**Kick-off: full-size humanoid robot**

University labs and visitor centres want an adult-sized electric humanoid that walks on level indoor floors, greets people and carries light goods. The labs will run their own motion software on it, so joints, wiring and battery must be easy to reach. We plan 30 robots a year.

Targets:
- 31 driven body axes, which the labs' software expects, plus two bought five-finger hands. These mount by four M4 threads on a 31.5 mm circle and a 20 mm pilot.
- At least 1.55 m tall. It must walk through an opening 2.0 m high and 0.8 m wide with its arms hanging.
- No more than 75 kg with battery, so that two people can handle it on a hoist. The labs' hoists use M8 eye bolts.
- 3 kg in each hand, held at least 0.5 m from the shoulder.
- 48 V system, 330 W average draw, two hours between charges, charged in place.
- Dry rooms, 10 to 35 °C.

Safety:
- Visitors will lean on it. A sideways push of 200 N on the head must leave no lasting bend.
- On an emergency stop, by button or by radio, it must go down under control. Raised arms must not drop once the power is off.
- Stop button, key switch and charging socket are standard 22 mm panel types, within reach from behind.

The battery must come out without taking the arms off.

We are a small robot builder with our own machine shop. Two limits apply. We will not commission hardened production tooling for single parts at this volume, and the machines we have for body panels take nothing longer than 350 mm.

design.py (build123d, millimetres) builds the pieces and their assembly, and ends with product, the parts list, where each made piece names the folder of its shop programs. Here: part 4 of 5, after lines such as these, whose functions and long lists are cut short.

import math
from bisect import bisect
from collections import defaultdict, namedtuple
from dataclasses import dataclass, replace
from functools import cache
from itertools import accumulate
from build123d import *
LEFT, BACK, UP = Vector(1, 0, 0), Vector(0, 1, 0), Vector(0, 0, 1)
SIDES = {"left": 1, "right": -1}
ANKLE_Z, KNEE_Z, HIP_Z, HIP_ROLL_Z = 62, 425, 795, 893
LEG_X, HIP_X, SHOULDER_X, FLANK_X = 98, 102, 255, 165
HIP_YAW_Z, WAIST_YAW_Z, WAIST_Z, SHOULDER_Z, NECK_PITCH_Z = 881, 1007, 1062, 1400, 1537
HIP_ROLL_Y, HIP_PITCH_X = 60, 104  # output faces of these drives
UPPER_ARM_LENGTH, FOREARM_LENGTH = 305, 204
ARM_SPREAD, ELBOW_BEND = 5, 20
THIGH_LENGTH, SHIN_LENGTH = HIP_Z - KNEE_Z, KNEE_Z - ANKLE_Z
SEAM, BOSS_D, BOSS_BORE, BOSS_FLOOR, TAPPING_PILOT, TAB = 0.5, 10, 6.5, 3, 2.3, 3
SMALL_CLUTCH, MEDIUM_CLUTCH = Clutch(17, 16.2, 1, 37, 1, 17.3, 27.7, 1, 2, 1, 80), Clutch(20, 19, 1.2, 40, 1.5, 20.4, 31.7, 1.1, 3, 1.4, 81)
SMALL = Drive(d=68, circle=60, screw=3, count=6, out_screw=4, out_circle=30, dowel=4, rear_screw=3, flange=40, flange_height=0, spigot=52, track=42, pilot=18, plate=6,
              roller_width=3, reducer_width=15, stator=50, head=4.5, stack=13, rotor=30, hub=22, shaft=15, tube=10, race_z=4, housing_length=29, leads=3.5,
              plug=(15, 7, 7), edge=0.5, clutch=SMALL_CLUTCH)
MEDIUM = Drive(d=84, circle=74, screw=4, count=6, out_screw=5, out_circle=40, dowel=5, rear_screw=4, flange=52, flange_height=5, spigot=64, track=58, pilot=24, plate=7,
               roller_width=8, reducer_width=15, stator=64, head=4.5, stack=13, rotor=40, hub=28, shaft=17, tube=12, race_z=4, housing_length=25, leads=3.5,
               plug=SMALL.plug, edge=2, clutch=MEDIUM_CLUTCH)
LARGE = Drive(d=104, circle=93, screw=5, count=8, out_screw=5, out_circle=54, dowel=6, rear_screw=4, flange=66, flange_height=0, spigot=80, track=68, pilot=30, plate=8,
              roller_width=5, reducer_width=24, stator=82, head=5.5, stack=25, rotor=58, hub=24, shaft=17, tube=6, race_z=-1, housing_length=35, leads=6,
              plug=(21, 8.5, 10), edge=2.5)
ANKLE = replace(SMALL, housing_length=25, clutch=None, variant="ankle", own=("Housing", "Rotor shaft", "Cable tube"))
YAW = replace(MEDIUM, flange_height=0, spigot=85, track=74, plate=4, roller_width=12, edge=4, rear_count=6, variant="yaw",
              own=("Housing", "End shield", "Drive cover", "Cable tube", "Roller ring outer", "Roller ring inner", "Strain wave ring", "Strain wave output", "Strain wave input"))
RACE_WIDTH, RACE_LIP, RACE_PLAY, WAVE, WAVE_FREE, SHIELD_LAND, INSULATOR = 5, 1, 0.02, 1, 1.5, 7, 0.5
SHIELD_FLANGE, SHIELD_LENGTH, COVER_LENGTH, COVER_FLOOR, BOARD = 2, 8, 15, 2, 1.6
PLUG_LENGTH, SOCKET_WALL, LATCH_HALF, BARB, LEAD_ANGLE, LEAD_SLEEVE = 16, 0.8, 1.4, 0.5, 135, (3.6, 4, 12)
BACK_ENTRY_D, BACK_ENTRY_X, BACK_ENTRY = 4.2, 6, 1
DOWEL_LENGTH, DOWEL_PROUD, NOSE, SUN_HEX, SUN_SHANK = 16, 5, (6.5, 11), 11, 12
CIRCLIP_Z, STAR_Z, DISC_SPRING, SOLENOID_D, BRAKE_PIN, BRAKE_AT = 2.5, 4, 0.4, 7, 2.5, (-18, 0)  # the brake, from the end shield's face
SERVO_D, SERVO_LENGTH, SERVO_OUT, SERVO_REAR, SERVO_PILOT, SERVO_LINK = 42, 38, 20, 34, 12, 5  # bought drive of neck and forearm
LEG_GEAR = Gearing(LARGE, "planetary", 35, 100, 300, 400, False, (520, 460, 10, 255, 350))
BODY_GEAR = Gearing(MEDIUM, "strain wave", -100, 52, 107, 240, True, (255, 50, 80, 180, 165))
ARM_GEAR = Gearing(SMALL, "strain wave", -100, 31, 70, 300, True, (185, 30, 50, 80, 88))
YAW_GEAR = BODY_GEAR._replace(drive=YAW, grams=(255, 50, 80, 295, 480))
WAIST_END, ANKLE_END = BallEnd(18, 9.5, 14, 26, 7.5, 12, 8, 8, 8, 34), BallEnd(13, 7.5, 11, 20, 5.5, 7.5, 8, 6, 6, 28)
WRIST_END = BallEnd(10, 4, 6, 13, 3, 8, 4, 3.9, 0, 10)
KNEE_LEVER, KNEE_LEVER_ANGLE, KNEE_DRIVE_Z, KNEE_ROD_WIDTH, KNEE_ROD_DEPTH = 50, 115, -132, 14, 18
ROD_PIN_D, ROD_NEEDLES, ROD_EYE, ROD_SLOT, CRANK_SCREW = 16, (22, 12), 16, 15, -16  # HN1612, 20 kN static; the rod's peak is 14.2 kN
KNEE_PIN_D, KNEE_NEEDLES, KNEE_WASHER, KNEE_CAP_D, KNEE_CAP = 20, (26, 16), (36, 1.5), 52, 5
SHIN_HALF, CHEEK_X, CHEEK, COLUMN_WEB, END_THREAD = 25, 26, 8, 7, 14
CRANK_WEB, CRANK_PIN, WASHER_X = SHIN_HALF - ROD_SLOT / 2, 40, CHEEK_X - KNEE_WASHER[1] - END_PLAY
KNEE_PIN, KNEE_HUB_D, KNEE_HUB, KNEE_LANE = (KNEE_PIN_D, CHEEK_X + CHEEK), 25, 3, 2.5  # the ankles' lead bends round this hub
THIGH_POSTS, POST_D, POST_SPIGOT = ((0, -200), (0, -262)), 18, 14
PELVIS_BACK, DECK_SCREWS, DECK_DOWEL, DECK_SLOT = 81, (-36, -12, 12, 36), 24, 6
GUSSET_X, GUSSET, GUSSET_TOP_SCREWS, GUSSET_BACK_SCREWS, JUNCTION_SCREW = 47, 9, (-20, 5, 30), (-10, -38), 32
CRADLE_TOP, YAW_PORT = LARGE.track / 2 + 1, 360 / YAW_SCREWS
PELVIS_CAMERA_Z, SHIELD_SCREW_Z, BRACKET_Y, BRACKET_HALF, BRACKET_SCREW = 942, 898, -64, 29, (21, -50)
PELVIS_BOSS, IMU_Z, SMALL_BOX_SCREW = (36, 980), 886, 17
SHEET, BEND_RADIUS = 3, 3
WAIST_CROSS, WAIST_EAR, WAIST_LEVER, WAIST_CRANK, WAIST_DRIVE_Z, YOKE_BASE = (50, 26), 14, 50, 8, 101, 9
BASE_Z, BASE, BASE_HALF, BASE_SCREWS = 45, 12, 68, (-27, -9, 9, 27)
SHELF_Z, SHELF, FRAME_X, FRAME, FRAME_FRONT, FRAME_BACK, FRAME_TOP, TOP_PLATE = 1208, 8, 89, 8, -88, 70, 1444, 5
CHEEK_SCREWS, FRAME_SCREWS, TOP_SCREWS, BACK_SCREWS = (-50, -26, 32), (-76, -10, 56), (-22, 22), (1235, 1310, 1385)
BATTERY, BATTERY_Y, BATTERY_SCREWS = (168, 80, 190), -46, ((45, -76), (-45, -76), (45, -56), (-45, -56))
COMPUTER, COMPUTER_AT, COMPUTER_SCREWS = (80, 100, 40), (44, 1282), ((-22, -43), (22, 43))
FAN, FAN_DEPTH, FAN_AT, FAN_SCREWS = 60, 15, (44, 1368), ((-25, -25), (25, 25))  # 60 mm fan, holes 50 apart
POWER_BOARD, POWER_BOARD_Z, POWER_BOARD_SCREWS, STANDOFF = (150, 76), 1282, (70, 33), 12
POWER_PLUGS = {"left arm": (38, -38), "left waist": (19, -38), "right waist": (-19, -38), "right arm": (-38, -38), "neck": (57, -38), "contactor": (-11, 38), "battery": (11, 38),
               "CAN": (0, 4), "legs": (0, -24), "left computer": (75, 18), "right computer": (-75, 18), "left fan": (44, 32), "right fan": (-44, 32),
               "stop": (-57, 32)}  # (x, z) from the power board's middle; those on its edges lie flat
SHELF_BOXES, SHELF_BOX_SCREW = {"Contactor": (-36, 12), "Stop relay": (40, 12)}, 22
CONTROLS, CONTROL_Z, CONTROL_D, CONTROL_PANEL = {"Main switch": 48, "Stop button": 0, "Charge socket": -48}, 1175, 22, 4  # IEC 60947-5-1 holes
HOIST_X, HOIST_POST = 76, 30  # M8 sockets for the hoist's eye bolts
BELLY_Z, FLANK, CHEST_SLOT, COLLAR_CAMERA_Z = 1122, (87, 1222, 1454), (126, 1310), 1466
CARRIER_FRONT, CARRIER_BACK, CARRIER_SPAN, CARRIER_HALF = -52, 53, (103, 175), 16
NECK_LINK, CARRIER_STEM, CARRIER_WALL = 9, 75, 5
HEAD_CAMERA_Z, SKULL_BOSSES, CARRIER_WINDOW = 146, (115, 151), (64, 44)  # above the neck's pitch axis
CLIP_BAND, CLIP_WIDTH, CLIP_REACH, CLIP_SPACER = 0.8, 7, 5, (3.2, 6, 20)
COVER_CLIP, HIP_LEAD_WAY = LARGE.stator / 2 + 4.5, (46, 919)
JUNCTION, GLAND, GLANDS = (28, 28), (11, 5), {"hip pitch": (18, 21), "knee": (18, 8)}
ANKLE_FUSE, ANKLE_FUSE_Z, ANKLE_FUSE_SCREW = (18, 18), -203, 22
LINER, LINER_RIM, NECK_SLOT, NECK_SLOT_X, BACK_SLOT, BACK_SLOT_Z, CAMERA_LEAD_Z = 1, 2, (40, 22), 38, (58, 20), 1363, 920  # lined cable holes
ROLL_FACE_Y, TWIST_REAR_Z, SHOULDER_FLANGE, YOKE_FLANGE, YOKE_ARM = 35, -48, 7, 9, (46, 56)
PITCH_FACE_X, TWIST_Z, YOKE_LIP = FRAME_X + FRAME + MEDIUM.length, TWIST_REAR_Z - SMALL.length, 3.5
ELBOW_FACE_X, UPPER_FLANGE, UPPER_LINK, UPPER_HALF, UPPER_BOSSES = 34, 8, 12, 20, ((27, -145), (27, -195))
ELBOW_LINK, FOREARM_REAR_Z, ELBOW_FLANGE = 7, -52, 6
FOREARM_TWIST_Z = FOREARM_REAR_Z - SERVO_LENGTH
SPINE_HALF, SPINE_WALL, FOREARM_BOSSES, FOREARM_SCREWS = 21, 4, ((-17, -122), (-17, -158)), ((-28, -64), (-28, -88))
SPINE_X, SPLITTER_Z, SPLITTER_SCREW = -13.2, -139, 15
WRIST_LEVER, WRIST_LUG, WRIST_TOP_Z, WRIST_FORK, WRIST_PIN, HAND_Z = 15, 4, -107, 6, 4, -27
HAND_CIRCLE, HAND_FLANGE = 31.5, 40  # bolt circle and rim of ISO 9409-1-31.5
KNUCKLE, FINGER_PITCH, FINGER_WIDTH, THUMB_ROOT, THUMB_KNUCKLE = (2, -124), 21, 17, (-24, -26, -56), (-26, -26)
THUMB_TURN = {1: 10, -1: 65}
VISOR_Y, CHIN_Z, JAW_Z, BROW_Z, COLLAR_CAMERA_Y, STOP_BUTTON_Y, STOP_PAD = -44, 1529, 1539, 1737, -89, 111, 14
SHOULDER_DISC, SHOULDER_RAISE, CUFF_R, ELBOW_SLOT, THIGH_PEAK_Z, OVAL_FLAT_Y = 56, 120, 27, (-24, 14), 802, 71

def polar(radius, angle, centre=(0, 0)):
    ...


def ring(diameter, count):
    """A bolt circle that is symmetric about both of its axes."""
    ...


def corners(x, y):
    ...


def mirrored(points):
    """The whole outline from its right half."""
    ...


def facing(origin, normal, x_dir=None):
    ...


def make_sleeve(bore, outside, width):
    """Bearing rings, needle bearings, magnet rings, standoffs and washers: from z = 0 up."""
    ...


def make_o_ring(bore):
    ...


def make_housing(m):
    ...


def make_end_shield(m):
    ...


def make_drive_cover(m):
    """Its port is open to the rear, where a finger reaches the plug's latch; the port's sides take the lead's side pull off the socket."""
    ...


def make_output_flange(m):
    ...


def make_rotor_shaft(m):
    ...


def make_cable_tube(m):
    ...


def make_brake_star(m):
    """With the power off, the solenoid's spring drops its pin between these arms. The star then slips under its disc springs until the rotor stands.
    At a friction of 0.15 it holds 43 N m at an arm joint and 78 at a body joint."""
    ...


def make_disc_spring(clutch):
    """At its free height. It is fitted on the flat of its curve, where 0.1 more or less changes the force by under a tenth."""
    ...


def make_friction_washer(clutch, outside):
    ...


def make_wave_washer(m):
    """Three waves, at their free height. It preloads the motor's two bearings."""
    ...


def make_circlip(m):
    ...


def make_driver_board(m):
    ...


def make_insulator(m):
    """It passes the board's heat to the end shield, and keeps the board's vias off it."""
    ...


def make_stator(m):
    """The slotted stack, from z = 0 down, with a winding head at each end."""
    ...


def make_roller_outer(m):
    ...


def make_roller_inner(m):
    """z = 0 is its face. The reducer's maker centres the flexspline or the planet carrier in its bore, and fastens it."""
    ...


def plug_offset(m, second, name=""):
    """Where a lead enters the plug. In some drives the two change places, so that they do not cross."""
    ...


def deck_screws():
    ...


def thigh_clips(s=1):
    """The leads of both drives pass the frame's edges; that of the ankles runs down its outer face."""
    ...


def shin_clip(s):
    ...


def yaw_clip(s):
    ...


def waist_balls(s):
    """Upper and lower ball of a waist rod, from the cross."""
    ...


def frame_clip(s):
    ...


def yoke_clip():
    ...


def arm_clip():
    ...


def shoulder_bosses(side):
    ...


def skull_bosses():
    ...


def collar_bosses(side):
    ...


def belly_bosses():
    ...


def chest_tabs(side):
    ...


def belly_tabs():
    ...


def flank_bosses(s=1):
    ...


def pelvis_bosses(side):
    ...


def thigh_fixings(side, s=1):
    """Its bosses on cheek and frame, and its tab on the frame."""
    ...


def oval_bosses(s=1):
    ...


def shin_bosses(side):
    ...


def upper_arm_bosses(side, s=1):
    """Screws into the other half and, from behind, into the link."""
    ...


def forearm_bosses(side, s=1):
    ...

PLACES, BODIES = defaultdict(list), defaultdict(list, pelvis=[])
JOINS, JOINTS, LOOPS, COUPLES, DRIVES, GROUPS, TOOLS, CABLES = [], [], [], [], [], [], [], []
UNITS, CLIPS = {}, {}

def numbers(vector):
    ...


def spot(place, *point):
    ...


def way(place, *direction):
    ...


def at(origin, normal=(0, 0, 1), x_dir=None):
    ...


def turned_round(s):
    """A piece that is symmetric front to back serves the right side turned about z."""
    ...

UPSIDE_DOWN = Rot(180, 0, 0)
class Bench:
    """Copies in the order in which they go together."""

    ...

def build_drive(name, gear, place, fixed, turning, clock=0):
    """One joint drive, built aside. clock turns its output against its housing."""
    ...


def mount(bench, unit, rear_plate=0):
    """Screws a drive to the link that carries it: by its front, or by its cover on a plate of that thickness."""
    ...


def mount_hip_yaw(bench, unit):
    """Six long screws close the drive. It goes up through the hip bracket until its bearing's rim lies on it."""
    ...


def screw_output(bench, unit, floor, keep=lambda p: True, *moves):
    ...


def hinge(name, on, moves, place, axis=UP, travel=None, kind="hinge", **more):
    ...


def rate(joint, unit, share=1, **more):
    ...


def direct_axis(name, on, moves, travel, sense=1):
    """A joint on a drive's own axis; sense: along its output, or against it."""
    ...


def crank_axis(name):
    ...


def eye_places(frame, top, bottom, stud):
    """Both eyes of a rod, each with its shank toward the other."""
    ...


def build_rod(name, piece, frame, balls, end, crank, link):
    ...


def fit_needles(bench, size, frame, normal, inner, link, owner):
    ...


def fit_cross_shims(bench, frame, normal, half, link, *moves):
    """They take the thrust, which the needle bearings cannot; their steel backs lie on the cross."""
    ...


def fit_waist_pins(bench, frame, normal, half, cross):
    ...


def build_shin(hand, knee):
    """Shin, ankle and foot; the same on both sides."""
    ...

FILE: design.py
def build_leg(hand, s):
    column, thigh, shin, rod = (f"{hand} {link}" for link in ("hip column", "thigh", "shin", "knee rod"))
    floor, out, bench = Pos(s * LEG_X, 0, 0), LEFT * s, Bench(hand + " leg")
    hip, knee = floor * Pos(0, 0, HIP_Z), floor * Pos(0, 0, KNEE_Z)
    frame = bench.put(f"Thigh frame {hand}", hip, thigh)
    mount(bench, build_drive(f"{hand} hip pitch", LEG_GEAR, at((s * HIP_PITCH_X, 0, HIP_Z), (-s, 0, 0), (0, -1, -1)), thigh, column, s * 45))
    direct_axis(f"{hand} hip pitch", column, thigh, (-110, 30), -s)
    hinge(f"{hand} knee", thigh, shin, knee, LEFT, (0, 130))
    place = hip * at((s * (CHEEK_X - 1), 0, KNEE_DRIVE_Z), (-s, 0, 0), (0, 1, 1))
    unit = build_drive(f"{hand} knee", LEG_GEAR, place, thigh, f"{hand} knee crank", s * (45 - KNEE_LEVER_ANGLE))
    mount(bench, unit)
    crank_axis(f"{hand} knee")
    rate(f"{hand} knee", unit)
    shaft = Bench(unit.turning)
    crank = shaft.put("Knee crank", unit.output, unit.turning)
    for piece, x, z in ((f"Hardened pin 16x{CRANK_PIN}", KNEE_LEVER, 2), ("Crank journal", 0, CHEEK + 1)):
        shaft.put(piece, unit.output * Pos(x, 0, z), unit.turning, out * -50, press=crank)
    bench.take(shaft, out * -50)
    screw_output(bench, unit, 10)
    for y, z in THIGH_POSTS:
        bench.put("Thigh post", hip * at((0, y, z), (1, 0, 0)), thigh, out * -40)
    bench.put("Knee pin", knee * at((0, 0, 0), (1, 0, 0)), thigh, out * -40, press=frame)
    bench.put("Knee shim", knee * at((s * CHEEK_X, 0, 0), (-s, 0, 0)), thigh, out * -80)
    lower, shin_frame = build_shin(hand, knee)
    eye, length, link = knee * at((0, *polar(KNEE_LEVER, KNEE_LEVER_ANGLE)), (1, 0, 0), UP), THIGH_LENGTH + KNEE_DRIVE_Z, Bench(rod)
    bar = link.put("Knee rod", eye, rod)
    for x in (0, length):
        link.put("Needle bearing HN1612", eye * Pos(x, 0, -ROD_NEEDLES[1] / 2), rod, LEFT * 30, press=bar)
    lower.take(link, UP * 50)
    lower.put("Hardened pin 16x50", eye * Pos(0, 0, -SHIN_HALF), shin, LEFT * 70, press=shin_frame)
    hinge(rod, unit.turning, rod, eye * Pos(length, 0, 0))
    LOOPS.append({"between": [rod, shin], "at": spot(eye), "axis": way(eye)})
    bench.take(lower, out * -120)
    bench.put("Knee crank web", unit.output * Pos(0, 0, CRANK_WEB + ROD_SLOT), unit.turning, out * -50)
    bench.screws(6, 20, unit.output * Pos(0, 0, CRANK_WEB + ROD_SLOT + 8), [(CRANK_SCREW, 0)], unit.turning)
    bench.put("Knee shim", knee * at((-s * CHEEK_X, 0, 0), (s, 0, 0)), thigh, out * -40)
    prong = Bench(hand + " thigh cheek")
    cheek = prong.put("Thigh cheek", hip * turned_round(-s), thigh)
    prong.put("Crank bush", hip * at((-s * CHEEK_X, 0, KNEE_DRIVE_Z), (-s, 0, 0)), thigh, out * -20, press=cheek)
    bench.take(prong, out * -40)
    for side in (1, -1):
        for y, z in THIGH_POSTS:
            bench.put("Countersunk screw", hip * at((side * (CHEEK_X + CHEEK), y, z), (side, 0, 0)), thigh, LEFT * 50 * side)
        cap = knee * at((side * (CHEEK_X + CHEEK), 0, 0), (side, 0, 0))
        bench.put("Outer knee cap" if side == s else "Knee cap", cap, thigh, LEFT * 40 * side)
        bench.put("Countersunk screw", cap * Pos(0, 0, KNEE_CAP), thigh, LEFT * 50 * side)
    box = hip * at((s * (CHEEK_X + CHEEK), 0, ANKLE_FUSE_Z), (s, 0, 0))
    bench.put("Ankle fuse box", box, thigh, out * 90)
    bench.screws(3, 10, box * Pos(0, 0, SHEET), mirrored([(ANKLE_FUSE_SCREW, 0)]), thigh)
    for name, d, plane in zip(("hip pitch", "knee", "thigh"), (7, 7, 5), thigh_clips(s)):
        bench.clip(f"{hand} {name}", d, hip * plane.location, thigh)
    bench.clip(shin, 5, knee * shin_clip(s).location, shin)
    shin_shell = bench.cover("Shin shell", floor, shin, (0, -120, 0), shin_bosses(-1))
    bench.put("Knee pad", floor, shin, BACK * -60, glue=shin_shell)
    bench.cover("Calf shell", floor, shin, (0, 120, 0), shin_bosses(1))
    for side, half in ((-1, "front"), (1, "back")):
        below = bench.cover(f"Thigh {half} {hand}", floor, thigh, (0, side * 120, 0), thigh_fixings(side, s))
        bench.put(f"Thigh peak {'left' if s != side else 'right'}", floor * turned_round(-side), thigh, BACK * 90 * side, glue=below)
    bench.cover(f"Thigh oval {hand}", floor, thigh, (s * 120, 0, 0), oval_bosses(s))
    return bench


def build_pelvis(bench):
    plate, under = bench.put("Pelvis plate", Pos(0, 0, HIP_ROLL_Z), "pelvis"), Pos(0, 0, WAIST_YAW_Z + MEDIUM.roller_z)
    for s in (1, -1):
        bench.put("Deck dowel", under * Pos(s * DECK_DOWEL, PELVIS_BACK - 10, DOWEL_PROUD - DOWEL_LENGTH), "pelvis", UP * 30, press=plate)
        bench.put("Deck gusset", under * Pos(s * GUSSET_X, 0, 0), "pelvis", BACK * -30)
        bench.screws(5, 25, under * at((s * GUSSET_X, PELVIS_BACK - 5, 0), (0, 1, 0), -LEFT), [(0, z) for z in GUSSET_BACK_SCREWS], "pelvis")
    for piece, y, side, screw in (("Leg junction", HIP_ROLL_Y + 1, -1, JUNCTION_SCREW), ("Inertial unit", PELVIS_BACK, 1, SMALL_BOX_SCREW)):
        place = at((0, y, IMU_Z), (0, side, 0))
        bench.put(piece, place, "pelvis", BACK * 40 * side)
        bench.screws(3, 10, place * Pos(0, 0, SHEET), mirrored([(screw, 0)]), "pelvis")
    for hand, s in SIDES.items():
        bracket, column = f"{hand} hip bracket", f"{hand} hip column"
        roll = build_drive(f"{hand} hip roll", LEG_GEAR, at((s * HIP_X, HIP_ROLL_Y, HIP_ROLL_Z), (0, -1, 0), (-s, 0, 0)), "pelvis", bracket)
        mount(bench, roll)
        direct_axis(f"{hand} hip roll", "pelvis", bracket, (-20, 40), s)
        bench.put("Hip bracket", Pos(s * HIP_X, 0, HIP_ROLL_Z), bracket, BACK * -60)
        lowest = sorted(ring(LARGE.out_circle, LARGE.count), key=lambda p: spot(roll.output, *p, 0)[2])[:2]  # the yaw drive's rim passes where their heads stand
        screw_output(bench, roll, YOKE_FLANGE, lambda p: p not in lowest)
        yaw = build_drive(f"{hand} hip yaw", YAW_GEAR, at((s * HIP_X, 0, HIP_YAW_Z), (0, 0, -1), BACK) * Rot(0, 0, s * YAW_PORT), bracket, column, -s * YAW_PORT)
        mount_hip_yaw(bench, yaw)
        screw_output(bench, roll, YOKE_FLANGE, lambda p: p in lowest)
        bench.clip(bracket, 5, Pos(s * HIP_X, 0, HIP_ROLL_Z) * yaw_clip(s).location, bracket, CLIP_SPACER[2])
        bench.clip(f"{hand} hip roll", 5, at((s * HIP_X, HIP_ROLL_Y + LARGE.length, HIP_ROLL_Z + COVER_CLIP), (0, 1, 0), UP), "pelvis")
        direct_axis(f"{hand} hip yaw", bracket, column, (-45, 45), -s)
        bench.put("Hip column", Pos(s * HIP_X, 0, HIP_YAW_Z) * turned_round(s), column, UP * -60)
        screw_output(bench, yaw, UPPER_FLANGE, lambda p: p[1] * s > 0)
        screw_output(bench, yaw, UPPER_FLANGE, lambda p: p[1] * s < 0, UP * -34, LEFT * -50 * s, BACK * -90)
    deck, top = Bench("deck"), Pos(0, 0, WAIST_YAW_Z)
    deck.put("Pelvis deck", top, "pelvis")
    eyes = Bench("pelvis camera")
    sheet = eyes.put("Camera bracket", under, "pelvis")
    eyes.put("Camera bracket liner", at((0, BRACKET_Y + SHEET, CAMERA_LEAD_Z), (0, 1, 0)), "pelvis", BACK * 30, glue=sheet)
    eyes.put("Depth camera", at((0, BRACKET_Y, PELVIS_CAMERA_Z), (0, -1, 0)), "pelvis", BACK * -40)
    eyes.screws(3, 8, at((0, BRACKET_Y + SHEET, PELVIS_CAMERA_Z), (0, 1, 0)), mirrored([(22.5, 0)]), "pelvis")
    deck.take(eyes, UP * -40)
    deck.screws(4, 10, under * Pos(0, 0, -SHEET) * Rot(0, 180, 0), mirrored([BRACKET_SCREW]), "pelvis")
    mount(deck, build_drive("waist yaw", BODY_GEAR, at((0, 0, WAIST_YAW_Z), (0, 0, 1), BACK), "pelvis", "waist yoke"))
    direct_axis("waist yaw", "pelvis", "waist yoke", (-90, 90))
    bench.take(deck, UP * 140)
    bench.screws(5, 16, top * Pos(0, 0, -5.5), deck_screws(), "pelvis")
    for hand, s in SIDES.items():
        bench.take(build_leg(hand, s), LEFT * 8 * s, BACK * -330)
        screw_output(bench, UNITS[f"{hand} hip pitch"], COLUMN_WEB)
    for piece, side in (("Pelvis shield", -1), ("Pelvis back", 1)):
        bench.cover(piece, Pos(), "pelvis", (0, side * 160, 0), pelvis_bosses(side))


def fit_servo(bench, name, place, on, moves, travel, plate=SERVO_LINK):
    parts = [bench.copy("Servo case", place, on), bench.copy("Servo output", place, moves)]
    bench.step(parts, way(place, 0, 0, 60))
    bench.screws(3, plate + 7, place * Pos(0, 0, -SERVO_LENGTH - plate) * UPSIDE_DOWN, ring(SERVO_REAR, 4), on)
    hinge(name, on, moves, place, UP, travel)
    DRIVES.append({"joint": name, "by": parts, "rated": 5, "peak": 11, "speed": 360})


def build_torso(bench):
    waist, yoke = Pos(0, 0, WAIST_Z), Bench("waist yoke")
    fork = yoke.put("Waist yoke", Pos(0, 0, WAIST_YAW_Z), "waist yoke")
    fit_needles(yoke, "HK1212", waist, LEFT, WAIST_CROSS[0], "waist yoke", fork)
    bench.take(yoke, UP * 40)
    screw_output(bench, UNITS["waist yaw"], YOKE_BASE - 5)
    cross = bench.put("Waist cross", waist, "waist cross", UP * 50)
    fit_cross_shims(bench, waist, LEFT, WAIST_CROSS[0], "waist cross", UP * 50)
    fit_waist_pins(bench, waist, LEFT, WAIST_CROSS[0], cross)
    hinge("waist pitch", "waist yoke", "waist cross", waist, LEFT, (-15, 45))
    hinge("waist roll", "waist cross", "torso", waist, BACK, (-20, 20))
    base = bench.put("Torso base", waist, "torso", UP * 60)
    fit_needles(bench, "HK1212", waist, BACK, WAIST_CROSS[1], "torso", base)
    fit_cross_shims(bench, waist, BACK, WAIST_CROSS[1], "waist cross", UP * -31, BACK * -90)
    fit_waist_pins(bench, waist, BACK, WAIST_CROSS[1], cross)
    for hand, s in SIDES.items():
        cheek, name = Bench(hand + " waist cheek"), hand + " waist"
        cheek.put(f"Waist cheek {hand}", waist, "torso")
        place = waist * at((s * (BASE_HALF - MEDIUM.roller_z), 0, WAIST_DRIVE_Z), (s, 0, 0))
        unit = build_drive(name, BODY_GEAR, place, "torso", name + " crank")
        mount(cheek, unit)
        cheek.put("Waist crank", unit.output, unit.turning, LEFT * 40 * s)
        screw_output(cheek, unit, WAIST_CRANK - 5)
        crank_axis(name)
        bench.take(cheek, LEFT * 110 * s)
        bench.screws(4, 12, waist * at((s * (BASE_HALF + MEDIUM.plate - 4), 0, BASE_Z + BASE / 2), (s, 0, 0)), [(y, 0) for y in BASE_SCREWS], "torso")
        bench.take(build_rod(name + " rod", "Waist rod", waist, waist_balls(s), WAIST_END, unit.turning, "waist yoke"), LEFT * 60 * s)
    rate("waist pitch", UNITS["left waist"], 2, **{"with": "waist roll"})
    rate("waist roll", UNITS["right waist"], 2, speed=160, **{"with": "waist pitch"})
    rack, shelf = Bench("torso frame"), Pos(0, 0, SHELF_Z)
    rack.put("Shelf", shelf, "torso")
    for piece, point in SHELF_BOXES.items():
        rack.put(piece, shelf * Pos(*point, SHELF), "torso", UP * 40)
        rack.screws(4, 10, shelf * Pos(*point, SHELF + SHEET), mirrored([(SHELF_BOX_SCREW, 0)]), "torso")
    for hand, s in SIDES.items():
        side = Bench(hand + " side frame")
        side.put("Side frame", Pos(s * (FRAME_X + FRAME / 2), 0, SHOULDER_Z), "torso")
        place = at((s * PITCH_FACE_X, 0, SHOULDER_Z), (s, 0, 0))
        mount(side, build_drive(f"{hand} shoulder pitch", BODY_GEAR, place, "torso", f"{hand} shoulder yoke"), FRAME)
        direct_axis(f"{hand} shoulder pitch", "torso", f"{hand} shoulder yoke", (-170, 60), s)
        side.clip(side.name, 4, Pos(s * (FRAME_X + FRAME / 2), 0, SHOULDER_Z) * frame_clip(s).location, "torso")
        rack.take(side, UP * 60)
    rack.screws(4, 16, shelf * Rot(0, 180, 0), mirrored([(FRAME_X + FRAME / 2, y) for y in FRAME_SCREWS]), "torso")
    bench.take(rack, UP * 50)
    bench.screws(4, 12, shelf * Pos(0, 0, SHELF - 4.5), mirrored([(BASE_HALF + MEDIUM.plate / 2, y) for y in CHEEK_SCREWS]), "torso")
    build_back_plate(bench)


def build_back_plate(bench):
    panel, inner = Bench("back plate"), at((0, FRAME_BACK, POWER_BOARD_Z), (0, 1, 0), -LEFT)
    outer = inner * Pos(0, 0, SHEET)
    plate = panel.put("Back plate", inner, "torso")
    panel.put("Back plate liner", outer * Pos(0, BACK_SLOT_Z - POWER_BOARD_Z), "torso", BACK * 40, glue=plate)
    for point in corners(*POWER_BOARD_SCREWS):
        panel.put("Standoff", inner * Pos(*point), "torso", BACK * -30, press=plate)
    for s, piece in ((1, "Motion computer"), (-1, "Perception computer")):
        middle, fan = Pos(s * COMPUTER_AT[0], COMPUTER_AT[1] - POWER_BOARD_Z), outer * Pos(s * FAN_AT[0], FAN_AT[1] - POWER_BOARD_Z)
        panel.put(piece, inner * middle * Rot(0, 180, 0), "torso", BACK * -40)
        panel.screws(4, 10, outer * middle, COMPUTER_SCREWS, "torso")
        panel.put("Fan", fan, "torso", BACK * 40)
        panel.screws(4, 20, fan * Pos(0, 0, FAN_DEPTH), FAN_SCREWS, "torso")
    panel.put("Power board", inner * Pos(0, 0, STANDOFF), "torso", BACK * 40)
    panel.screws(3, 8, inner * Pos(0, 0, STANDOFF + BOARD), corners(*POWER_BOARD_SCREWS), "torso")
    bench.take(panel, BACK * 90)
    bench.screws(4, 10, outer, mirrored([(FRAME_X + FRAME / 2, z - POWER_BOARD_Z) for z in BACK_SCREWS]), "torso")


def build_head(bench):
    neck, top = Bench("neck"), Pos(0, 0, FRAME_TOP + TOP_PLATE)
    yaw, pivot = top * Pos(0, 0, SERVO_LENGTH), Pos(0, 0, NECK_PITCH_Z)
    plate = neck.put("Top plate", Pos(0, 0, FRAME_TOP), "torso")
    for s in (1, -1):
        neck.put("Top plate liner", top * Pos(s * NECK_SLOT_X, 0), "torso", UP * 30, glue=plate)
        neck.put("Hoist post", top * Pos(s * HOIST_X, 0), "torso", UP * 30)
        neck.screws(8, 16, top * Pos(s * HOIST_X, 0, -TOP_PLATE) * UPSIDE_DOWN, [(0, 0)], "torso")
    fit_servo(neck, "neck yaw", yaw, "torso", "neck", (-70, 70))
    neck.put("Neck bracket", yaw, "neck", UP * 30)
    neck.screws(3, NECK_LINK + 7, yaw * Pos(0, 0, NECK_LINK), ring(SERVO_OUT, 4), "neck")
    pitch = pivot * at((SERVO_LENGTH / 2, 0, 0), (1, 0, 0))
    fit_servo(neck, "neck pitch", pitch, "neck", "head", (-30, 30), NECK_LINK)
    neck.put("Head carrier", pivot, "head", LEFT * 40)
    neck.screws(3, NECK_LINK + 7, pitch * Pos(0, 0, NECK_LINK), ring(SERVO_OUT, 4), "head")
    neck.put("Head camera", pivot * at((0, CARRIER_FRONT, HEAD_CAMERA_Z), (0, -1, 0)), "head", BACK * -40)
    neck.screws(3, 10, pivot * at((0, CARRIER_FRONT + CARRIER_WALL, HEAD_CAMERA_Z), (0, 1, 0)), mirrored([(10, 0)]), "head")
    bench.take(neck, UP * 50)
    bench.screws(4, 12, top, mirrored([(FRAME_X + FRAME / 2, y) for y in TOP_SCREWS]), "torso")
    collar = bench.cover("Collar front", Pos(), "torso", (0, -140, 0), collar_bosses(-1))
    bench.put("Collar camera", at((0, COLLAR_CAMERA_Y + 20, COLLAR_CAMERA_Z), (0, -1, 0)), "torso", BACK * -50, glue=collar)
    bench.cover("Collar back", Pos(), "torso", (0, 140, 0), collar_bosses(1))
    skull = bench.cover("Skull", Pos(), "head", (0, 40, 240), skull_bosses())
    bench.put("Visor", Pos(), "head", BACK * -100, glue=skull)


def close_torso(bench):
    """After the arms: battery, chest and back come off without them."""
    bench.put("Battery", Pos(0, BATTERY_Y, SHELF_Z + SHELF), "torso", BACK * -160)
    bench.screws(5, 16, Pos(0, 0, SHELF_Z) * Rot(0, 180, 0), BATTERY_SCREWS, "torso")
    bench.cover("Belly", Pos(), "torso", (0, -160, 0), belly_tabs())
    bench.cover("Lumbar cover", Pos(), "torso", (0, 160, 0), belly_bosses())
    bench.cover("Chest", Pos(), "torso", (0, -160, 0), chest_tabs(-1))
    back = Bench("back")
    back.put("Back", Pos(), "torso")
    for piece, x in CONTROLS.items():
        hole = at((x, STOP_BUTTON_Y, CONTROL_Z), (0, 1, 0))
        back.put(piece, hole, "torso", BACK * 60)
        back.put("Stop button nut", hole * Pos(0, 0, -CONTROL_PANEL - 4), "torso", BACK * -120)
    bench.take(back, BACK * 160)
    for plane in chest_tabs(1):
        bench.screws(3, 10, plane.offset(TAB).location, [(0, 0)], "torso", plane.z_dir * 90)


def build_hand(hand, s, wrist):
    """A bought unit; all its parts go in together."""
    bench, link = Bench(hand + " hand"), hand + " hand"
    parts = [palm := bench.copy(f"Palm {hand}", wrist, link), pad := bench.copy(f"Palm pad {hand}", wrist, link)]

    def digit(name, pieces, place, on, root, axis, travel):
        parts.extend(bench.copy(piece, place, f"{hand} {name}") for piece in pieces)
        hinge(f"{hand} {name}", on, f"{hand} {name}", place, axis, travel)
        DRIVES.append({"joint": f"{hand} {name}", "by": [root, parts[-len(pieces)]], "rated": 0.6, "peak": 1.2, "speed": 200})
        return parts[-len(pieces)]

    for k, name in enumerate(("index", "middle finger", "ring finger", "little finger")):
        place = wrist * Pos(s * KNUCKLE[0], (k - 1.5) * FINGER_PITCH, KNUCKLE[1]) * turned_round(s)
        digit(name, ("Finger", "Fingertip"), place, link, palm, BACK, (-55, 10))
    root = wrist * Pos(s * THUMB_ROOT[0], *THUMB_ROOT[1:]) * Rot(0, 0, s * THUMB_TURN[s]) * turned_round(s)
    base = digit("thumb root", ("Thumb root",), root, link, pad, UP * s, (-THUMB_TURN[s], 75 - THUMB_TURN[s]))
    digit("thumb", ("Thumb", "Thumb tip"), root * Pos(THUMB_KNUCKLE[0], 0, THUMB_KNUCKLE[1]), f"{hand} thumb root", base, BACK, (-10, 45))
    TOOLS.append({"on": palm, "at": spot(wrist, -s * 25, 0, -95), "payload_kg": 3})
    return parts


def build_forearm(hand, s, elbow):
    link, forearm, cross, palm = (f"{hand} {name}" for name in ("elbow link", "forearm", "wrist cross", "hand"))
    bench, same = Bench(forearm), turned_round(s)
    twist, wrist = elbow * Pos(0, 0, FOREARM_TWIST_Z), elbow * Pos(0, 0, -FOREARM_LENGTH)
    bench.put("Elbow link", elbow * same, link)
    fit_servo(bench, f"{hand} forearm twist", twist * UPSIDE_DOWN, link, forearm, (-90, 90), ELBOW_FLANGE)
    frame = bench.put("Forearm frame", twist * same, forearm, way(twist, 0, 0, -30))
    bench.screws(3, 12, twist * UPSIDE_DOWN * Pos(0, 0, SERVO_LINK), ring(SERVO_OUT, 4), forearm)
    splitter = elbow * same * at((SPINE_X, 0, SPLITTER_Z), (1, 0, 0), UP)
    bench.put("Forearm splitter", splitter, forearm, way(splitter, 0, 0, 40))
    bench.screws(3, 10, splitter * Pos(0, 0, SHEET), mirrored([(SPLITTER_SCREW, 0)]), forearm)
    hinge(f"{hand} wrist roll", forearm, cross, wrist, BACK * s, (-45, 45))
    hinge(f"{hand} wrist pitch", cross, palm, wrist, LEFT, (-45, 45))
    grip = Bench(hand + " wrist")
    yoke = grip.put("Wrist yoke", wrist * same, palm)
    grip.put("Wrist cuff", wrist, palm, way(wrist, 0, 0, -40), glue=yoke)
    grip.step(build_hand(hand, s, wrist), way(wrist, 0, 0, -40))
    grip.screws(4, 12, wrist * Pos(0, 0, HAND_Z + SERVO_LINK), ring(HAND_CIRCLE, 4), palm)
    grip.put("Wrist cross", wrist, cross, way(wrist, 0, 0, 30))
    grip.put("Dowel 4x20", wrist * same * at((-WRIST_FORK - 4, 0, 0), (1, 0, 0)), palm, way(wrist, -s * 50, 0, 0), press=yoke)
    bench.take(grip, way(wrist, 0, 0, -40))
    for side, joint, other in ((1, "roll", "pitch"), (-1, "pitch", "roll")):
        bench.put("Dowel 4x16", wrist * at((0, side * SPINE_HALF, 0), (0, -side, 0)), forearm, way(wrist, 0, side * 40, 0), press=frame)
        y, stud, name = side * (WRIST_LUG + WRIST_END.stud), (0, side, 0), f"{hand} {'back' if side > 0 else 'front'} wrist actuator"
        balls = (s * WRIST_LEVER, y, WRIST_TOP_Z), (s * WRIST_LEVER, y, -FOREARM_LENGTH)
        eyes = eye_places(elbow, *balls, stud)
        parts = [bench.copy("Wrist actuator", eyes[0], name), bench.copy("Wrist actuator rod", eyes[1], name + " rod")]
        bench.step([*parts, *(bench.copy("Ball stud M4", elbow * at(ball, stud), owner) for ball, owner in zip(balls, (forearm, palm)))], way(elbow, 0, side * 50, 0))
        hinge(name, forearm, name, eyes[0], LEFT, kind="ball")
        hinge(name + " rod", name, name + " rod", eyes[0] * Pos(55, 0, 0), LEFT, (-14, 14), "slide")
        LOOPS.append({"between": [name + " rod", palm], "at": spot(eyes[1]), "axis": way(eyes[1]), "type": "ball"})
        lever = 2 * (WRIST_LEVER if joint == "roll" else abs(y)) / 1000  # two actuators of 200 N, 400 N peak
        DRIVES.append({"joint": f"{hand} wrist {joint}", "by": parts, "rated": 200 * lever, "peak": 400 * lever, "speed": 180, "with": f"{hand} wrist {other}"})
    bench.cover(f"Forearm back {hand}", elbow, forearm, (0, 80, 0), forearm_bosses(1, s)[:2])
    bench.cover(f"Forearm front {hand}", elbow, forearm, (0, -80, 0), forearm_bosses(-1, s)[:2], forearm_bosses(-1, s)[2:])
    return bench


def arm_frames(s):
    shoulder = Pos(s * SHOULDER_X, 0, SHOULDER_Z) * Rot(0, -s * ARM_SPREAD, 0)
    return shoulder, shoulder * Pos(0, 0, -UPPER_ARM_LENGTH) * Rot(-ELBOW_BEND, 0, 0)


def build_arm(main, hand, s):
    yoke, link, upper, lower = (f"{hand} {name}" for name in ("shoulder yoke", "shoulder", "upper arm", "elbow link"))
    (shoulder, elbow), bench = arm_frames(s), Bench(hand + " arm")
    bench.put("Shoulder link", shoulder, link)
    twist = build_drive(f"{hand} arm twist", ARM_GEAR, shoulder * at((0, 0, TWIST_Z), (0, 0, -1), (-s, 0, 0)), link, upper)
    mount(bench, twist, SHOULDER_FLANGE)
    roll = build_drive(f"{hand} shoulder roll", ARM_GEAR, shoulder * at((0, ROLL_FACE_Y, 0), (0, 1, 0), UP) * Rot(0, 0, -s * 60), link, yoke, s * (60 + ARM_SPREAD))
    mount(bench, roll)
    direct_axis(f"{hand} shoulder roll", yoke, link, (-10 - ARM_SPREAD, SHOULDER_RAISE - ARM_SPREAD), -s)
    direct_axis(f"{hand} arm twist", link, upper, (-90, 90), -s)
    bench.put("Upper arm link", shoulder * Pos(0, 0, TWIST_Z) * turned_round(s), upper, way(shoulder, 0, 0, -40))
    screw_output(bench, twist, UPPER_FLANGE)
    bench.clip(upper, 4, shoulder * Pos(0, 0, TWIST_Z) * turned_round(s) * arm_clip().location, upper)
    place = shoulder * at((s * ELBOW_FACE_X, 0, -UPPER_ARM_LENGTH), (s, 0, 0), UP)
    bend = build_drive(f"{hand} elbow", ARM_GEAR, place, upper, lower, -s * ELBOW_BEND)
    mount(bench, bend)
    direct_axis(f"{hand} elbow", upper, lower, (-ELBOW_BEND, 130 - ELBOW_BEND), -s)
    bench.cover(f"Upper arm back {hand}", shoulder, upper, (0, 90, 0), upper_arm_bosses(1, s)[1:])
    bench.cover(f"Upper arm front {hand}", shoulder, upper, (0, -90, 0), (), [upper_arm_bosses(side, s)[0] for side in (1, -1)])
    bench.take(build_forearm(hand, s, elbow), way(elbow, s * 110, 0, 0))
    screw_output(bench, bend, ELBOW_LINK - 4)
    for side, which in ((s, "Outer"), (-s, "Inner")):
        screw = facing((side * (ELBOW_FACE_X + ELBOW_LINK), 0, FOREARM_REAR_Z + ELBOW_FLANGE / 2), (side, 0, 0))
        bench.cover(f"{which} elbow cap {hand}", elbow, lower, (side * 50, 0, 0), [screw])
    for piece, side in (("Shoulder front", -1), ("Shoulder back", 1)):
        bench.cover(piece, shoulder, link, (0, side * 90, 0), shoulder_bosses(side))
    flank = Pos(s * PITCH_FACE_X, 0, SHOULDER_Z)
    arm = main.put("Shoulder yoke", flank * Rot(0, 90 - 90 * s, 0), yoke, LEFT * 40 * s)
    screw_output(main, UNITS[f"{hand} shoulder pitch"], YOKE_FLANGE)
    main.put("Shoulder sleeve", flank * turned_round(s) * Pos(YOKE_FLANGE, 0, 0), yoke, LEFT * 10 * s, BACK * -140, glue=arm)
    main.take(bench, BACK * -260)
    screw_output(main, roll, YOKE_FLANGE)
    main.clip(yoke, 4, flank * Rot(0, 90 - 90 * s, 0) * yoke_clip().location, yoke)


def build_robot():
    main = Bench("robot")
    build_pelvis(main)
    build_torso(main)
    build_head(main)
    for hand, s in SIDES.items():
        main.cover(f"Flank {hand}", Pos(), "torso", (s * 90, 0, 0), flank_bosses(s))
        build_arm(main, hand, s)
    close_torso(main)
    return GROUPS + main.steps


def copies(name, piece):
    return [place * piece for place in PLACES[name]]


# ---------------------------------------------------------------- cables; only the loops at the waist and between the hips show
def cable(d, *legs):
    """Each stop is (body, place, direction); without a direction, the cable runs on toward its neighbours."""
    stops, through = [stop for leg in legs for stop in leg], []
    for before, (link, point, heading), after in zip(stops[:1] + stops, stops, stops[1:] + stops[-1:]):
        chords = [Vector(b) - Vector(a) for a, b in ((before[1], point), (point, after[1])) if a != b]
        through.append([link, point, heading or numbers(sum((c / c.length ** 1.5 for c in chords), Vector()).normalized())])
    CABLES.append({"d": d, "finish": "black rubber", "through": through})


def via(link, frame, s, *points):
    """Three more numbers give a point its direction."""
    return [(link, spot(frame, s * x, y, z), way(frame, *Vector(s * to[0], *to[1:]).normalized()) if to else None) for x, y, z, *to in points]


def plug(name, onward=False, back=False):
    unit = UNITS[name]
    m = unit.gear.drive
    x, z, out = (BACK_ENTRY_X, BACK_ENTRY - m.plug[1] / 2, -UP) if back else (PLUG_LENGTH, 0, LEFT)
    return [(unit.fixed, spot(unit.place, m.port + x, plug_offset(m, onward, name), m.shield_z + m.port_z + z), way(unit.place, *out * (1 if onward else -1)))]


def held(name, heading):
    """Through a cable clip, roughly this way."""
    link, place = CLIPS[name]
    sense = math.copysign(1, heading.dot(Vector(way(place, 0, 1, 0))))
    return [(link, spot(place, 0, sense * y, 0), way(place, 0, sense, 0)) for y in (-CLIP_WIDTH / 2, CLIP_WIDTH / 2)]


def hollow_shaft(name, sense=1):
    """Through a drive's cable tube: toward its output, or from it."""
    unit = UNITS[name]
    return [(unit.turning, spot(unit.place, 0, 0, z), way(unit.place, 0, 0, sense)) for z in (5 - unit.gear.drive.length, -5)][::sense]


def lay_torso_cables():
    def torso(*points):
        return via("torso", Pos(), 1, *points)

    def pelvis(*points):
        return via("pelvis", Pos(), 1, *points)

    def board(name):
        return torso((POWER_PLUGS[name][0], FRAME_BACK + STANDOFF + BOARD + 3, POWER_BOARD_Z + POWER_PLUGS[name][1]))

    def trunk(k):
        """Four wires run side by side behind the waist drives, and gather in the cross and the yaw drive's tube."""
        x, (u, v) = (-2.4, 2.4, -6.4, 6.4)[k], ((-2.3, 0), (2.3, 0), (0, 3.1), (0, -3.1))[k]
        tube = [("waist yoke", [u, v, WAIST_YAW_Z - z], [0, 0, -1]) for z in (0, MEDIUM.length)]
        return torso((x, 56, 1185), (x, 53, 1128), (0.8 * x, 40, 1095 + abs(v)), (0.8 * x, 14, 1089 + v)) + via("waist cross", Pos(), 1, (u, v, WAIST_Z + 6), (u, v, WAIST_Z - 10)) + tube

    junction = HIP_ROLL_Y + 1 - JUNCTION[1]
    cable(10, torso((-38, -10, 1413), (-39, 7, 1407), (-41, 26, 1387), (-39, 19, 1328), (-38, 12, 1264)))  # battery to contactor, 2 x 10 mm2
    cable(4, torso((-25, -10, 1412), (-14, 16, 1400), (2, 46, 1370), (4, 72, 1362), (9, 87, 1345)), board("battery"))  # ahead of the contactor, for the 12 V rail
    cable(7, torso((-26, 18, 1264), (-22, 19, 1320), (-4, 43, 1353), (-4, 72, 1352), (-7, 83, 1340)), board("contactor"))
    cable(3, torso((48, 71, 1175), (46, 57, 1188), (40, 48, 1212), (18, 24, 1226), (12, -6, 1240)))  # main switch to the battery's on-off input
    cable(4, torso((-48, 71, 1175), (-46, 57, 1188), (-36, 46, 1210), (-8, 33, 1221), (2, 10, 1222), (3, -6, 1226)))  # charge socket to its charge port
    cable(3, board("stop"), torso((-58, 96, 1300), (-50, 99, 1250), (-48, 90, 1224), (-40, 68, 1221), (10, 64, 1227), (44, 50, 1226), (50, 27, 1226)))  # 12 V to the stop relay
    cable(3, torso((5, 71, 1178), (12, 62, 1186), (24, 48, 1212), (32, 27, 1224)))  # both contacts of the stop button to the relay
    cable(3, torso((23, 4, 1254), (-19, 4, 1254)))  # relay to the contactor's coil, out and back
    cable(3, torso((28, 12, 1286), (10, 12, 1304), (-10, 30, 1306, *BACK)))  # relay to the motion computer: crouch now
    cable(4, torso((-14, 36, 1332), (-8, 35, 1344), (0, 35, 1347), (8, 35, 1344), (14, 36, 1332)))  # Ethernet between the computers
    for k in (0, 1):  # plus and minus for the legs, 6 mm2 in PTFE
        cable(4.2, torso((-19, 22 - 9 * k, 1238), (7 * k - 8, 26 - 5 * k, 1233), (5 * k - 2.5, 44, 1220)), trunk(k), pelvis((8 * k - 4, 8, 903), (10 * k - 5, junction, 890)))
    cable(3, board("legs"), torso((-2, 89, 1230), (-6, 72, 1201)), trunk(2), pelvis((0, 12, 909), (0, junction, 896)))  # the legs' CAN
    cable(3, torso((10, 50, 1232), (8, 54, 1210)), trunk(3), pelvis((0, -18, 919), (0, -52, 919), (0, -68, 920), (0, -78, 929.5)))  # USB to the depth camera
    cable(5, pelvis((0, 57, 900), (2, 61, 926)), plug("waist yaw"))
    cable(3, pelvis((8, 52, 900), (9, 61, 911), (9, 79, 911), (8, 88, 898)))  # inertial unit
    cable(4, board("neck"), torso((50, 88, 1230), (39, 94, 1225), (27, 109, 1245), (30, 109, 1290), (8, 101, 1356), (3, 76, 1380), (26, 26, 1402), (37, 8, 1444), (32, 3, 1461), (21, 0, 1468)))
    cable(3, torso((0, 21, 1472), (0, 31, 1484)), via("neck", Pos(), 1, (0, 31, 1524), (0, 21, 1537)))  # neck pitch
    cable(3, torso((60, 54, 1332), (10, 28, 1410), (-35, 8, 1446), (-34, 0, 1500)), via("head", Pos(), 1, (-32, -2, 1565), (-8, -56, 1626), (0, -62, 1671)))  # head camera
    cable(3, torso((70, 54, 1332), (66, 20, 1404), (42, -8, 1444), (24, -38, 1463), (0, -69, 1466)))  # collar camera
    cable(4, board("CAN"), torso((-1, 98, 1302), (-4, 98, 1356), (-4, 72, 1378), (-22, 54, 1356), (-34, 52, 1332)))  # six buses from the motion computer
    for hand, s in SIDES.items():
        def side(*points):
            return via("torso", Pos(), s, *points)

        yoke = f"{hand} shoulder yoke"
        cable(5, board(f"{hand} waist"), side((19, 86, 1216), (18, 70, 1182), (14, 57, 1165)), plug(f"{hand} waist"))
        cable(4, board(f"{hand} computer"), side((90, 89, 1308), (94, 96, 1324), (34, 101, 1336), (9, 91, 1361), (5, 68, 1370), (16, 54, 1352), (22, 54, 1332)))
        for k in (-1, 1):  # plus and minus
            cable(1.5, side((FAN_AT[0] + 1.25 * k, 86, 1314), (FAN_AT[0] + k, 86, 1326), (FAN_AT[0] + k, 82, 1338)))
        cable(6, board(f"{hand} arm"), side((47, 85, 1225), (70, 80, 1215), (104, 82, 1250), (110, 80, 1322), (108, 71, 1379)), plug(f"{hand} shoulder pitch"))
        cable(4, plug(f"{hand} shoulder pitch", True), side((105, 63, 1404, *BACK), (95, 77, 1414, -1, 0, 1), (85, 63, 1423, 0, -7, -1)), held(f"{hand} side frame", -BACK),
              side((86, 13, 1405, 0, -3, -1)), hollow_shaft(f"{hand} shoulder pitch"), via(yoke, Pos(), s, (192, 7, 1400), (207, 30, 1400), (213, 49, 1400)), held(yoke, LEFT * s),
              via(yoke, Pos(), s, (242, 59, SHOULDER_Z, *LEFT), (SHOULDER_X, 46, SHOULDER_Z, *-BACK)), hollow_shaft(f"{hand} shoulder roll", -1),
              via(f"{hand} shoulder", arm_frames(s)[0], s, (0, -35, 0, *-BACK), (-11.5, -49.5, 9, -5, 0, 4)), plug(f"{hand} shoulder roll", back=True))

def lay_arm_cables(hand, s):
    upper, lower = arm_frames(s)

    def on(link, *points):
        return via(f"{hand} {link}", upper if link in ("shoulder", "upper arm") else lower, s, *points)

    cable(4, plug(f"{hand} shoulder roll", True, True), on("shoulder", (-28, -48, -3, *-UP), (-28, -47, -21, *-UP), (-29, -34, -34, *BACK), (-29, -17, -35, *BACK)),
          plug(f"{hand} arm twist", back=True))
    cable(4, plug(f"{hand} arm twist", True, True), on("shoulder", (-14.5, 2, -36, 7, -1, 0)), hollow_shaft(f"{hand} arm twist"), held(f"{hand} upper arm", -UP),
          on("upper arm", (-8, 0, -222)), plug(f"{hand} elbow"))
    cable(4, plug(f"{hand} elbow", True, True), on("upper arm", (-47.7, -2, -288, 0, 1, -7), (-47.7, -1.5, -292, 0, 1, -7)), hollow_shaft(f"{hand} elbow"),
          on("elbow link", (41, 3, -3), (46, 14, -16), (37, 18, -34), (31, 17, -54), (19, 9, -72)))  # on to the forearm's twist servo
    cable(4, on("forearm", (0, 0, -88), (-1, 0, -104), (-4, 0, -129)))  # through the servo to the splitter
    cable(3, on("forearm", (-4, 0, -149, *-UP), (-3, 11, -161), (-3, 20, -173), (-10, 7, -189)), on("hand", (-14, 0, -208), (-14.5, 0, -231)))  # its bow is slack for the wrist
    for k, which in ((-1, "front"), (1, "back")):
        cable(2, on("forearm", (-7, 7 * k, -142), (-5, 16 * k, -138), (1, 17 * k, -128)), on(which + " wrist actuator", (7, 12 * k, -124)))


def lay_leg_cables(hand, s):
    def on(link, *points):
        return via(link, Pos(), s, *points)

    def shin(*points):
        return via(f"{hand} shin", Pos(s * LEG_X, 0, 0), 1, *points)

    thigh, out, lane, bend = f"{hand} thigh", LEFT * s, LEG_X + CHEEK_X + CHEEK + (KNEE_HUB - KNEE_LANE) / 2, KNEE_HUB_D / 2 + 3
    gland = {name: (x, HIP_ROLL_Y + 1 - y, IMU_Z - JUNCTION[0] / 2 - GLAND[1], *-UP) for name, (x, y) in GLANDS.items()}
    cable(6, on("pelvis", (20, 51, 900, *UP), (20, 70, 918, *BACK), (23, 108, 915), (27, 129, 909)), plug(f"{hand} hip roll"))
    cable(5, on("pelvis", (20, 40, 900, *UP), (20, 68, 925, *BACK), (31, 108, 924), (50, 140, 936), (76, 153, 945)), held(f"{hand} hip roll", out),
          on("pelvis", (130, 144, 948), (144, 112, 952)), held(f"{hand} hip bracket", -BACK), plug(f"{hand} hip yaw"))
    cable(7, on("pelvis", gland["hip pitch"], (12, 58, 825), (9, 66, 778)), on(thigh, (24, 22, 744), (66, -34, 731)), held(f"{hand} hip pitch", out),
          on(thigh, (137, -58, 719), (166, -60, 732)), plug(f"{hand} hip pitch"))  # the front loop
    cable(7, on("pelvis", gland["knee"], (17, 78, 833), (14, 130, 796)), on(thigh, (26, 113, 753), (61, 54, 735)), held(f"{hand} knee", out),
          on(thigh, (140, 58, 718), (184, 63, 721)), plug(f"{hand} knee"))  # the rear loop
    cable(7, plug(f"{hand} knee", True), on(thigh, (193, 62, 712), (151, 59, 673), (152, 50, 620), (144, ANKLE_FUSE_SCREW - 5, HIP_Z + ANKLE_FUSE_Z, *-BACK)))
    # The ankles' lead passes behind the knee's hub, so that it slackens as the knee bends. It first feeds the drive whose plug is on the outer side
    first, second = (f"{hand} {which} ankle" for which in ("lower", "upper")[::s])
    cable(5, on(thigh, (140, 8, HIP_Z + ANKLE_FUSE_Z - ANKLE_FUSE[0] / 2, *-UP), (138, 10, 545)), held(thigh, -UP), on(thigh, (lane + 3, bend, 476), (lane, bend, 458, *-UP), (lane, bend, KNEE_Z, *-UP)),
          on(f"{hand} shin", (lane, 0, KNEE_Z - bend, *-BACK), (lane, -19, KNEE_Z - bend - 1, 0, -1, -0.1)), held(f"{hand} shin", -UP),
          shin((36, -44, 325) if s > 0 else (-31, -52, 342)), plug(first))
    cable(5, plug(first, True), shin(*((27, -52, 296), (0, -56, 306), (-24, -54, 315))[::s]), plug(second))


def lay_cables():
    lay_torso_cables()
    for hand, s in SIDES.items():
        lay_arm_cables(hand, s)
        lay_leg_cables(hand, s)
    for unit in UNITS.values():  # three phases and the thermistor, from stator to driver
        m = unit.gear.drive
        cable(m.leads, via(unit.fixed, unit.place * Pos(*m.leads_at, m.shield_z), 1, (0, 0, m.motor_end), (0, 0, -SHIELD_LENGTH - BOARD)))


# ---------------------------------------------------------------- materials and bought units
AL7075, AL6061, AL5052, STEEL, SHAFTING, PRINTED = "aluminium 7075-T6", "aluminium 6061-T6", "aluminium 5052-H32", "alloy steel 42CrMo4", "hardened shaft steel", "PETG"
WHITE, BLACK, SLATE, BLACK_METAL = "#f1f2f0 paint", "#14151b paint", "#2a2d38 paint", "black anodised"
PITCH = {2: 0.4, 3: 0.5, 4: 0.7, 5: 0.8, 6: 1, 8: 1.25, 10: 1.5, 22: 1}
MOTORS = {68: "frameless brushless motor 50 x 13, 22 over the windings, with thermistor, 48 V, 0.55 N m rated, 1.5 peak",
          84: "frameless brushless motor 64 x 13, 22 over the windings, with thermistor, 48 V, 0.8 N m rated, 2.3 peak",
          104: "frameless brushless motor 82 x 25, 36 over the windings, with thermistor, 48 V, 3.1 N m at 16 A rated, 9.2 at 47 A peak"}
PLUG = "keyed latching plug with loop-through clamps and cable grip"
SMALL_POLES, LARGE_POLES = "2 power poles 20 A and 2 CAN poles", "2 power poles 60 A and 2 CAN poles"
SERVO = "hollow-shaft servo actuator 42 x 38, strain wave 100:1, with encoders, CAN driver and two bus sockets, 48 V"
WRIST_ACTUATOR = "linear servo actuator 16 mm with ball ends, CAN driver and plug-in lead, stroke 28, 200 N, 48 V"
HAND = "five-finger robot hand with six servo drives and plug-in lead, CAN, 48 V"
PACK = "lithium-ion battery pack 48 V 14 Ah, 70 A, 140 A peak, with protection board, on-off input, charge port, main fuse, thermistor and keyed XT90 plug"


def made(folder, material, finish):
    return {"folder": folder, "material": material, "finish": finish}


def bought(name, grams, finish="steel", material="steel", threads=None):
    return {"bought": name, "grams": grams, "finish": finish, "material": material} | ({"threads": threads} if threads else {})


def springy(name, grams):
    return bought(name, grams, "blackened steel", "spring steel") | {"flexible": True}


def disc_spring(c, grams):
    return springy(f"ball bearing disc spring {c.outside} x {c.bore} x {DISC_SPRING}, {c.free} high, {c.newtons} N fitted", grams)


def thermal_pad(m, grams):
    return bought(f"thermal pad {m.board + 1} x {INSULATOR}, die-cut, glass-cloth reinforced silicone, 3 W/mK", grams, "grey rubber", "silicone")


def thread(male, d, start, end):
    return {"male": male, "d": d, "pitch": PITCH[d], "from": list(start), "to": list(end)}


def tapped(d, points, z, depth):
    return [thread(False, d, numbers((*p, z)), numbers((*p, z + depth))) for p in points]


def locking_screw(size, length, grams):
    return bought(f"button head screw ISO 7380 M{size} x {length} with locking patch", grams, "blackened steel", threads=[thread(True, size, (0, 0, 0), (0, 0, -length))])


def diamond_dowel(m, grams):
    return bought(f"hardened diamond locating pin {m.dowel} m6 x {m.dowel_length}, end f7 x {DOWEL_PROUD + m.flange_height}", grams)


def magnet_hub(m):
    return bought(f"two-pole encoder magnet on a set-screw hub, bore {m.tube}", 3, threads=[thread(False, 2, (-m.tube / 2 - 2.5, 0, 1.4), (-m.tube / 2, 0, 1.4))])


def control(name, finish):
    return bought(name, 40, finish, "PA6", [thread(True, CONTROL_D, (0, 0, -3), (0, 0, -14))])


def stud_thread(end):
    return [thread(True, end.thread, (0, 0, -end.stud), (0, 0, -end.stud - end.screwed))]


def reducer(gear, part):
    """Ring, output, input, and the output bearing's outer and inner ring: one bought unit."""
    m, stages = gear.drive, "two-stage " * (gear.kind == "planetary")
    name = f"{stages}{gear.kind} reducer {abs(gear.ratio)}:1, {m.d} mm, {gear.peak} N m peak, with sealed crossed roller bearing" + " of 24 kN static, flanged" * (m is YAW)
    return bought(name, gear.grams[part], "steel" if part % 3 else "blackened steel", threads=tapped(m.out_screw, ring(m.out_circle, m.count), 0, -m.out_thread) if part == 4 else None)


def both(**moves):
    return {f"{hand} {joint.replace('_', ' ')}": value for hand in SIDES for joint, value in moves.items()}


def stride(hand, hip, knee, ankle, roll=0, yaw=0):
    return {f"{hand} hip pitch": hip, f"{hand} knee": knee, f"{hand} ankle pitch": ankle, f"{hand} hip roll": roll, f"{hand} hip yaw": yaw, f"{hand} ankle roll": roll}


def fingers(angle):
    return both(index=angle, middle_finger=angle, ring_finger=angle, little_finger=angle, thumb=-angle / 2)


SHOW = [
    {"move": stride("left", -60, 85, -20, 3, 5) | {"right shoulder pitch": -35, "left shoulder pitch": 25} | both(elbow=30, shoulder_roll=14), "seconds": 1},
    {"move": stride("left", 0, 0, 0) | both(shoulder_pitch=0), "seconds": 0.6},
    {"move": stride("right", -60, 85, -20, 3, 5) | {"right shoulder pitch": 25, "left shoulder pitch": -35}, "seconds": 0.8},
    {"move": stride("right", 0, 0, 0) | both(shoulder_pitch=-55, elbow=25, wrist_roll=-20) | fingers(-50) | {"waist pitch": 22, "neck pitch": 12}, "seconds": 1.2},
    {"move": both(shoulder_pitch=-25, elbow=60, forearm_twist=0, wrist_roll=10, wrist_pitch=15) | fingers(0) | {"waist pitch": 0, "waist yaw": 45, "neck yaw": 25, "neck pitch": 0},
     "seconds": 1.2},
    {"move": {"waist yaw": 0, "waist roll": 6, "neck yaw": -20, "right shoulder roll": 70, "right arm twist": 80, "right forearm twist": 60, "left elbow": 0}
     | both(shoulder_pitch=0, wrist_roll=0, wrist_pitch=0) | fingers(-50), "seconds": 1.2},
    {"move": {"waist roll": 0, "neck yaw": 0} | both(shoulder_roll=0, arm_twist=0, forearm_twist=0, elbow=0) | fingers(0), "seconds": 1},
]

if __name__ == "__main__":
    order = build_robot()
    lay_cables()
    assembly = Compound(children=[
        *copies("Housing 68", make_housing(SMALL)),  # Housing 68
        *copies("End shield 68", make_end_shield(SMALL)),  # End shield 68
        *copies("Drive cover 68", make_drive_cover(SMALL)),  # Drive cover 68
        *copies("Rotor shaft 68", make_rotor_shaft(SMALL)),  # Rotor shaft 68
        *copies("Cable tube 68", make_cable_tube(SMALL)),  # Cable tube 68
        *copies("Brake star 68", make_brake_star(SMALL)),  # Brake star 68
        *copies("Disc spring 17", make_disc_spring(SMALL_CLUTCH)),  # Disc spring 17
        *copies("Friction washer 17", make_friction_washer(SMALL_CLUTCH, 24)),  # Friction washer 17
        *copies("Circlip 17", make_circlip(SMALL)),  # Circlip 17
        *copies("Lead sleeve", make_sleeve(*LEAD_SLEEVE)),  # Lead sleeve
        *copies("Wave washer 24", make_wave_washer(SMALL)),  # Wave washer 24
        *copies("Driver board 68", make_driver_board(SMALL)),  # Driver board 68
        *copies("Insulator 68", make_insulator(SMALL)),  # Insulator 68
        *copies("Stator 68", make_stator(SMALL)),  # Stator 68
        *copies("Rotor 68", make_sleeve(SMALL.hub, SMALL.rotor, SMALL.stack - 1)),  # Rotor 68
        *copies("Roller ring outer 68", make_roller_outer(SMALL)),  # Roller ring outer 68
        *copies("Roller ring inner 68", make_roller_inner(SMALL)),  # Roller ring inner 68
        *copies("O-ring 68", make_o_ring(SMALL.stator - 2)),  # O-ring 68
        *copies("Housing 68 ankle", make_housing(ANKLE)),  # Housing 68 ankle
        *copies("Rotor shaft 68 ankle", make_rotor_shaft(ANKLE)),  # Rotor shaft 68 ankle
        *copies("Cable tube 68 ankle", make_cable_tube(ANKLE)),  # Cable tube 68 ankle
        *copies("Housing 84", make_housing(MEDIUM)),  # Housing 84
        *copies("End shield 84", make_end_shield(MEDIUM)),  # End shield 84
        *copies("Drive cover 84", make_drive_cover(MEDIUM)),  # Drive cover 84
        *copies("Output flange 84", make_output_flange(MEDIUM)),  # Output flange 84
        *copies("Rotor shaft 84", make_rotor_shaft(MEDIUM)),  # Rotor shaft 84
        *copies("Cable tube 84", make_cable_tube(MEDIUM)),  # Cable tube 84
        *copies("Brake star 84", make_brake_star(MEDIUM)),  # Brake star 84
        *copies("Disc spring 20", make_disc_spring(MEDIUM_CLUTCH)),  # Disc spring 20
        *copies("Friction washer 20", make_friction_washer(MEDIUM_CLUTCH, 28)),  # Friction washer 20
        *copies("Circlip 20", make_circlip(MEDIUM)),  # Circlip 20
        *copies("Wave washer 26", make_wave_washer(MEDIUM)),  # Wave washer 26
        *copies("Driver board 84", make_driver_board(MEDIUM)),  # Driver board 84
        *copies("Insulator 84", make_insulator(MEDIUM)),  # Insulator 84
        *copies("Stator 84", make_stator(MEDIUM)),  # Stator 84
        *copies("Rotor 84", make_sleeve(MEDIUM.hub, MEDIUM.rotor, MEDIUM.stack - 1)),  # Rotor 84
        *copies("Roller ring outer 84", make_roller_outer(MEDIUM)),  # Roller ring outer 84
        *copies("Roller ring inner 84", make_roller_inner(MEDIUM)),  # Roller ring inner 84
        *copies("O-ring 84", make_o_ring(MEDIUM.stator - 2)),  # O-ring 84
        *copies("Housing 84 yaw", make_housing(YAW)),  # Housing 84 yaw
        *copies("End shield 84 yaw", make_end_shield(YAW)),  # End shield 84 yaw
        *copies("Drive cover 84 yaw", make_drive_cover(YAW)),  # Drive cover 84 yaw
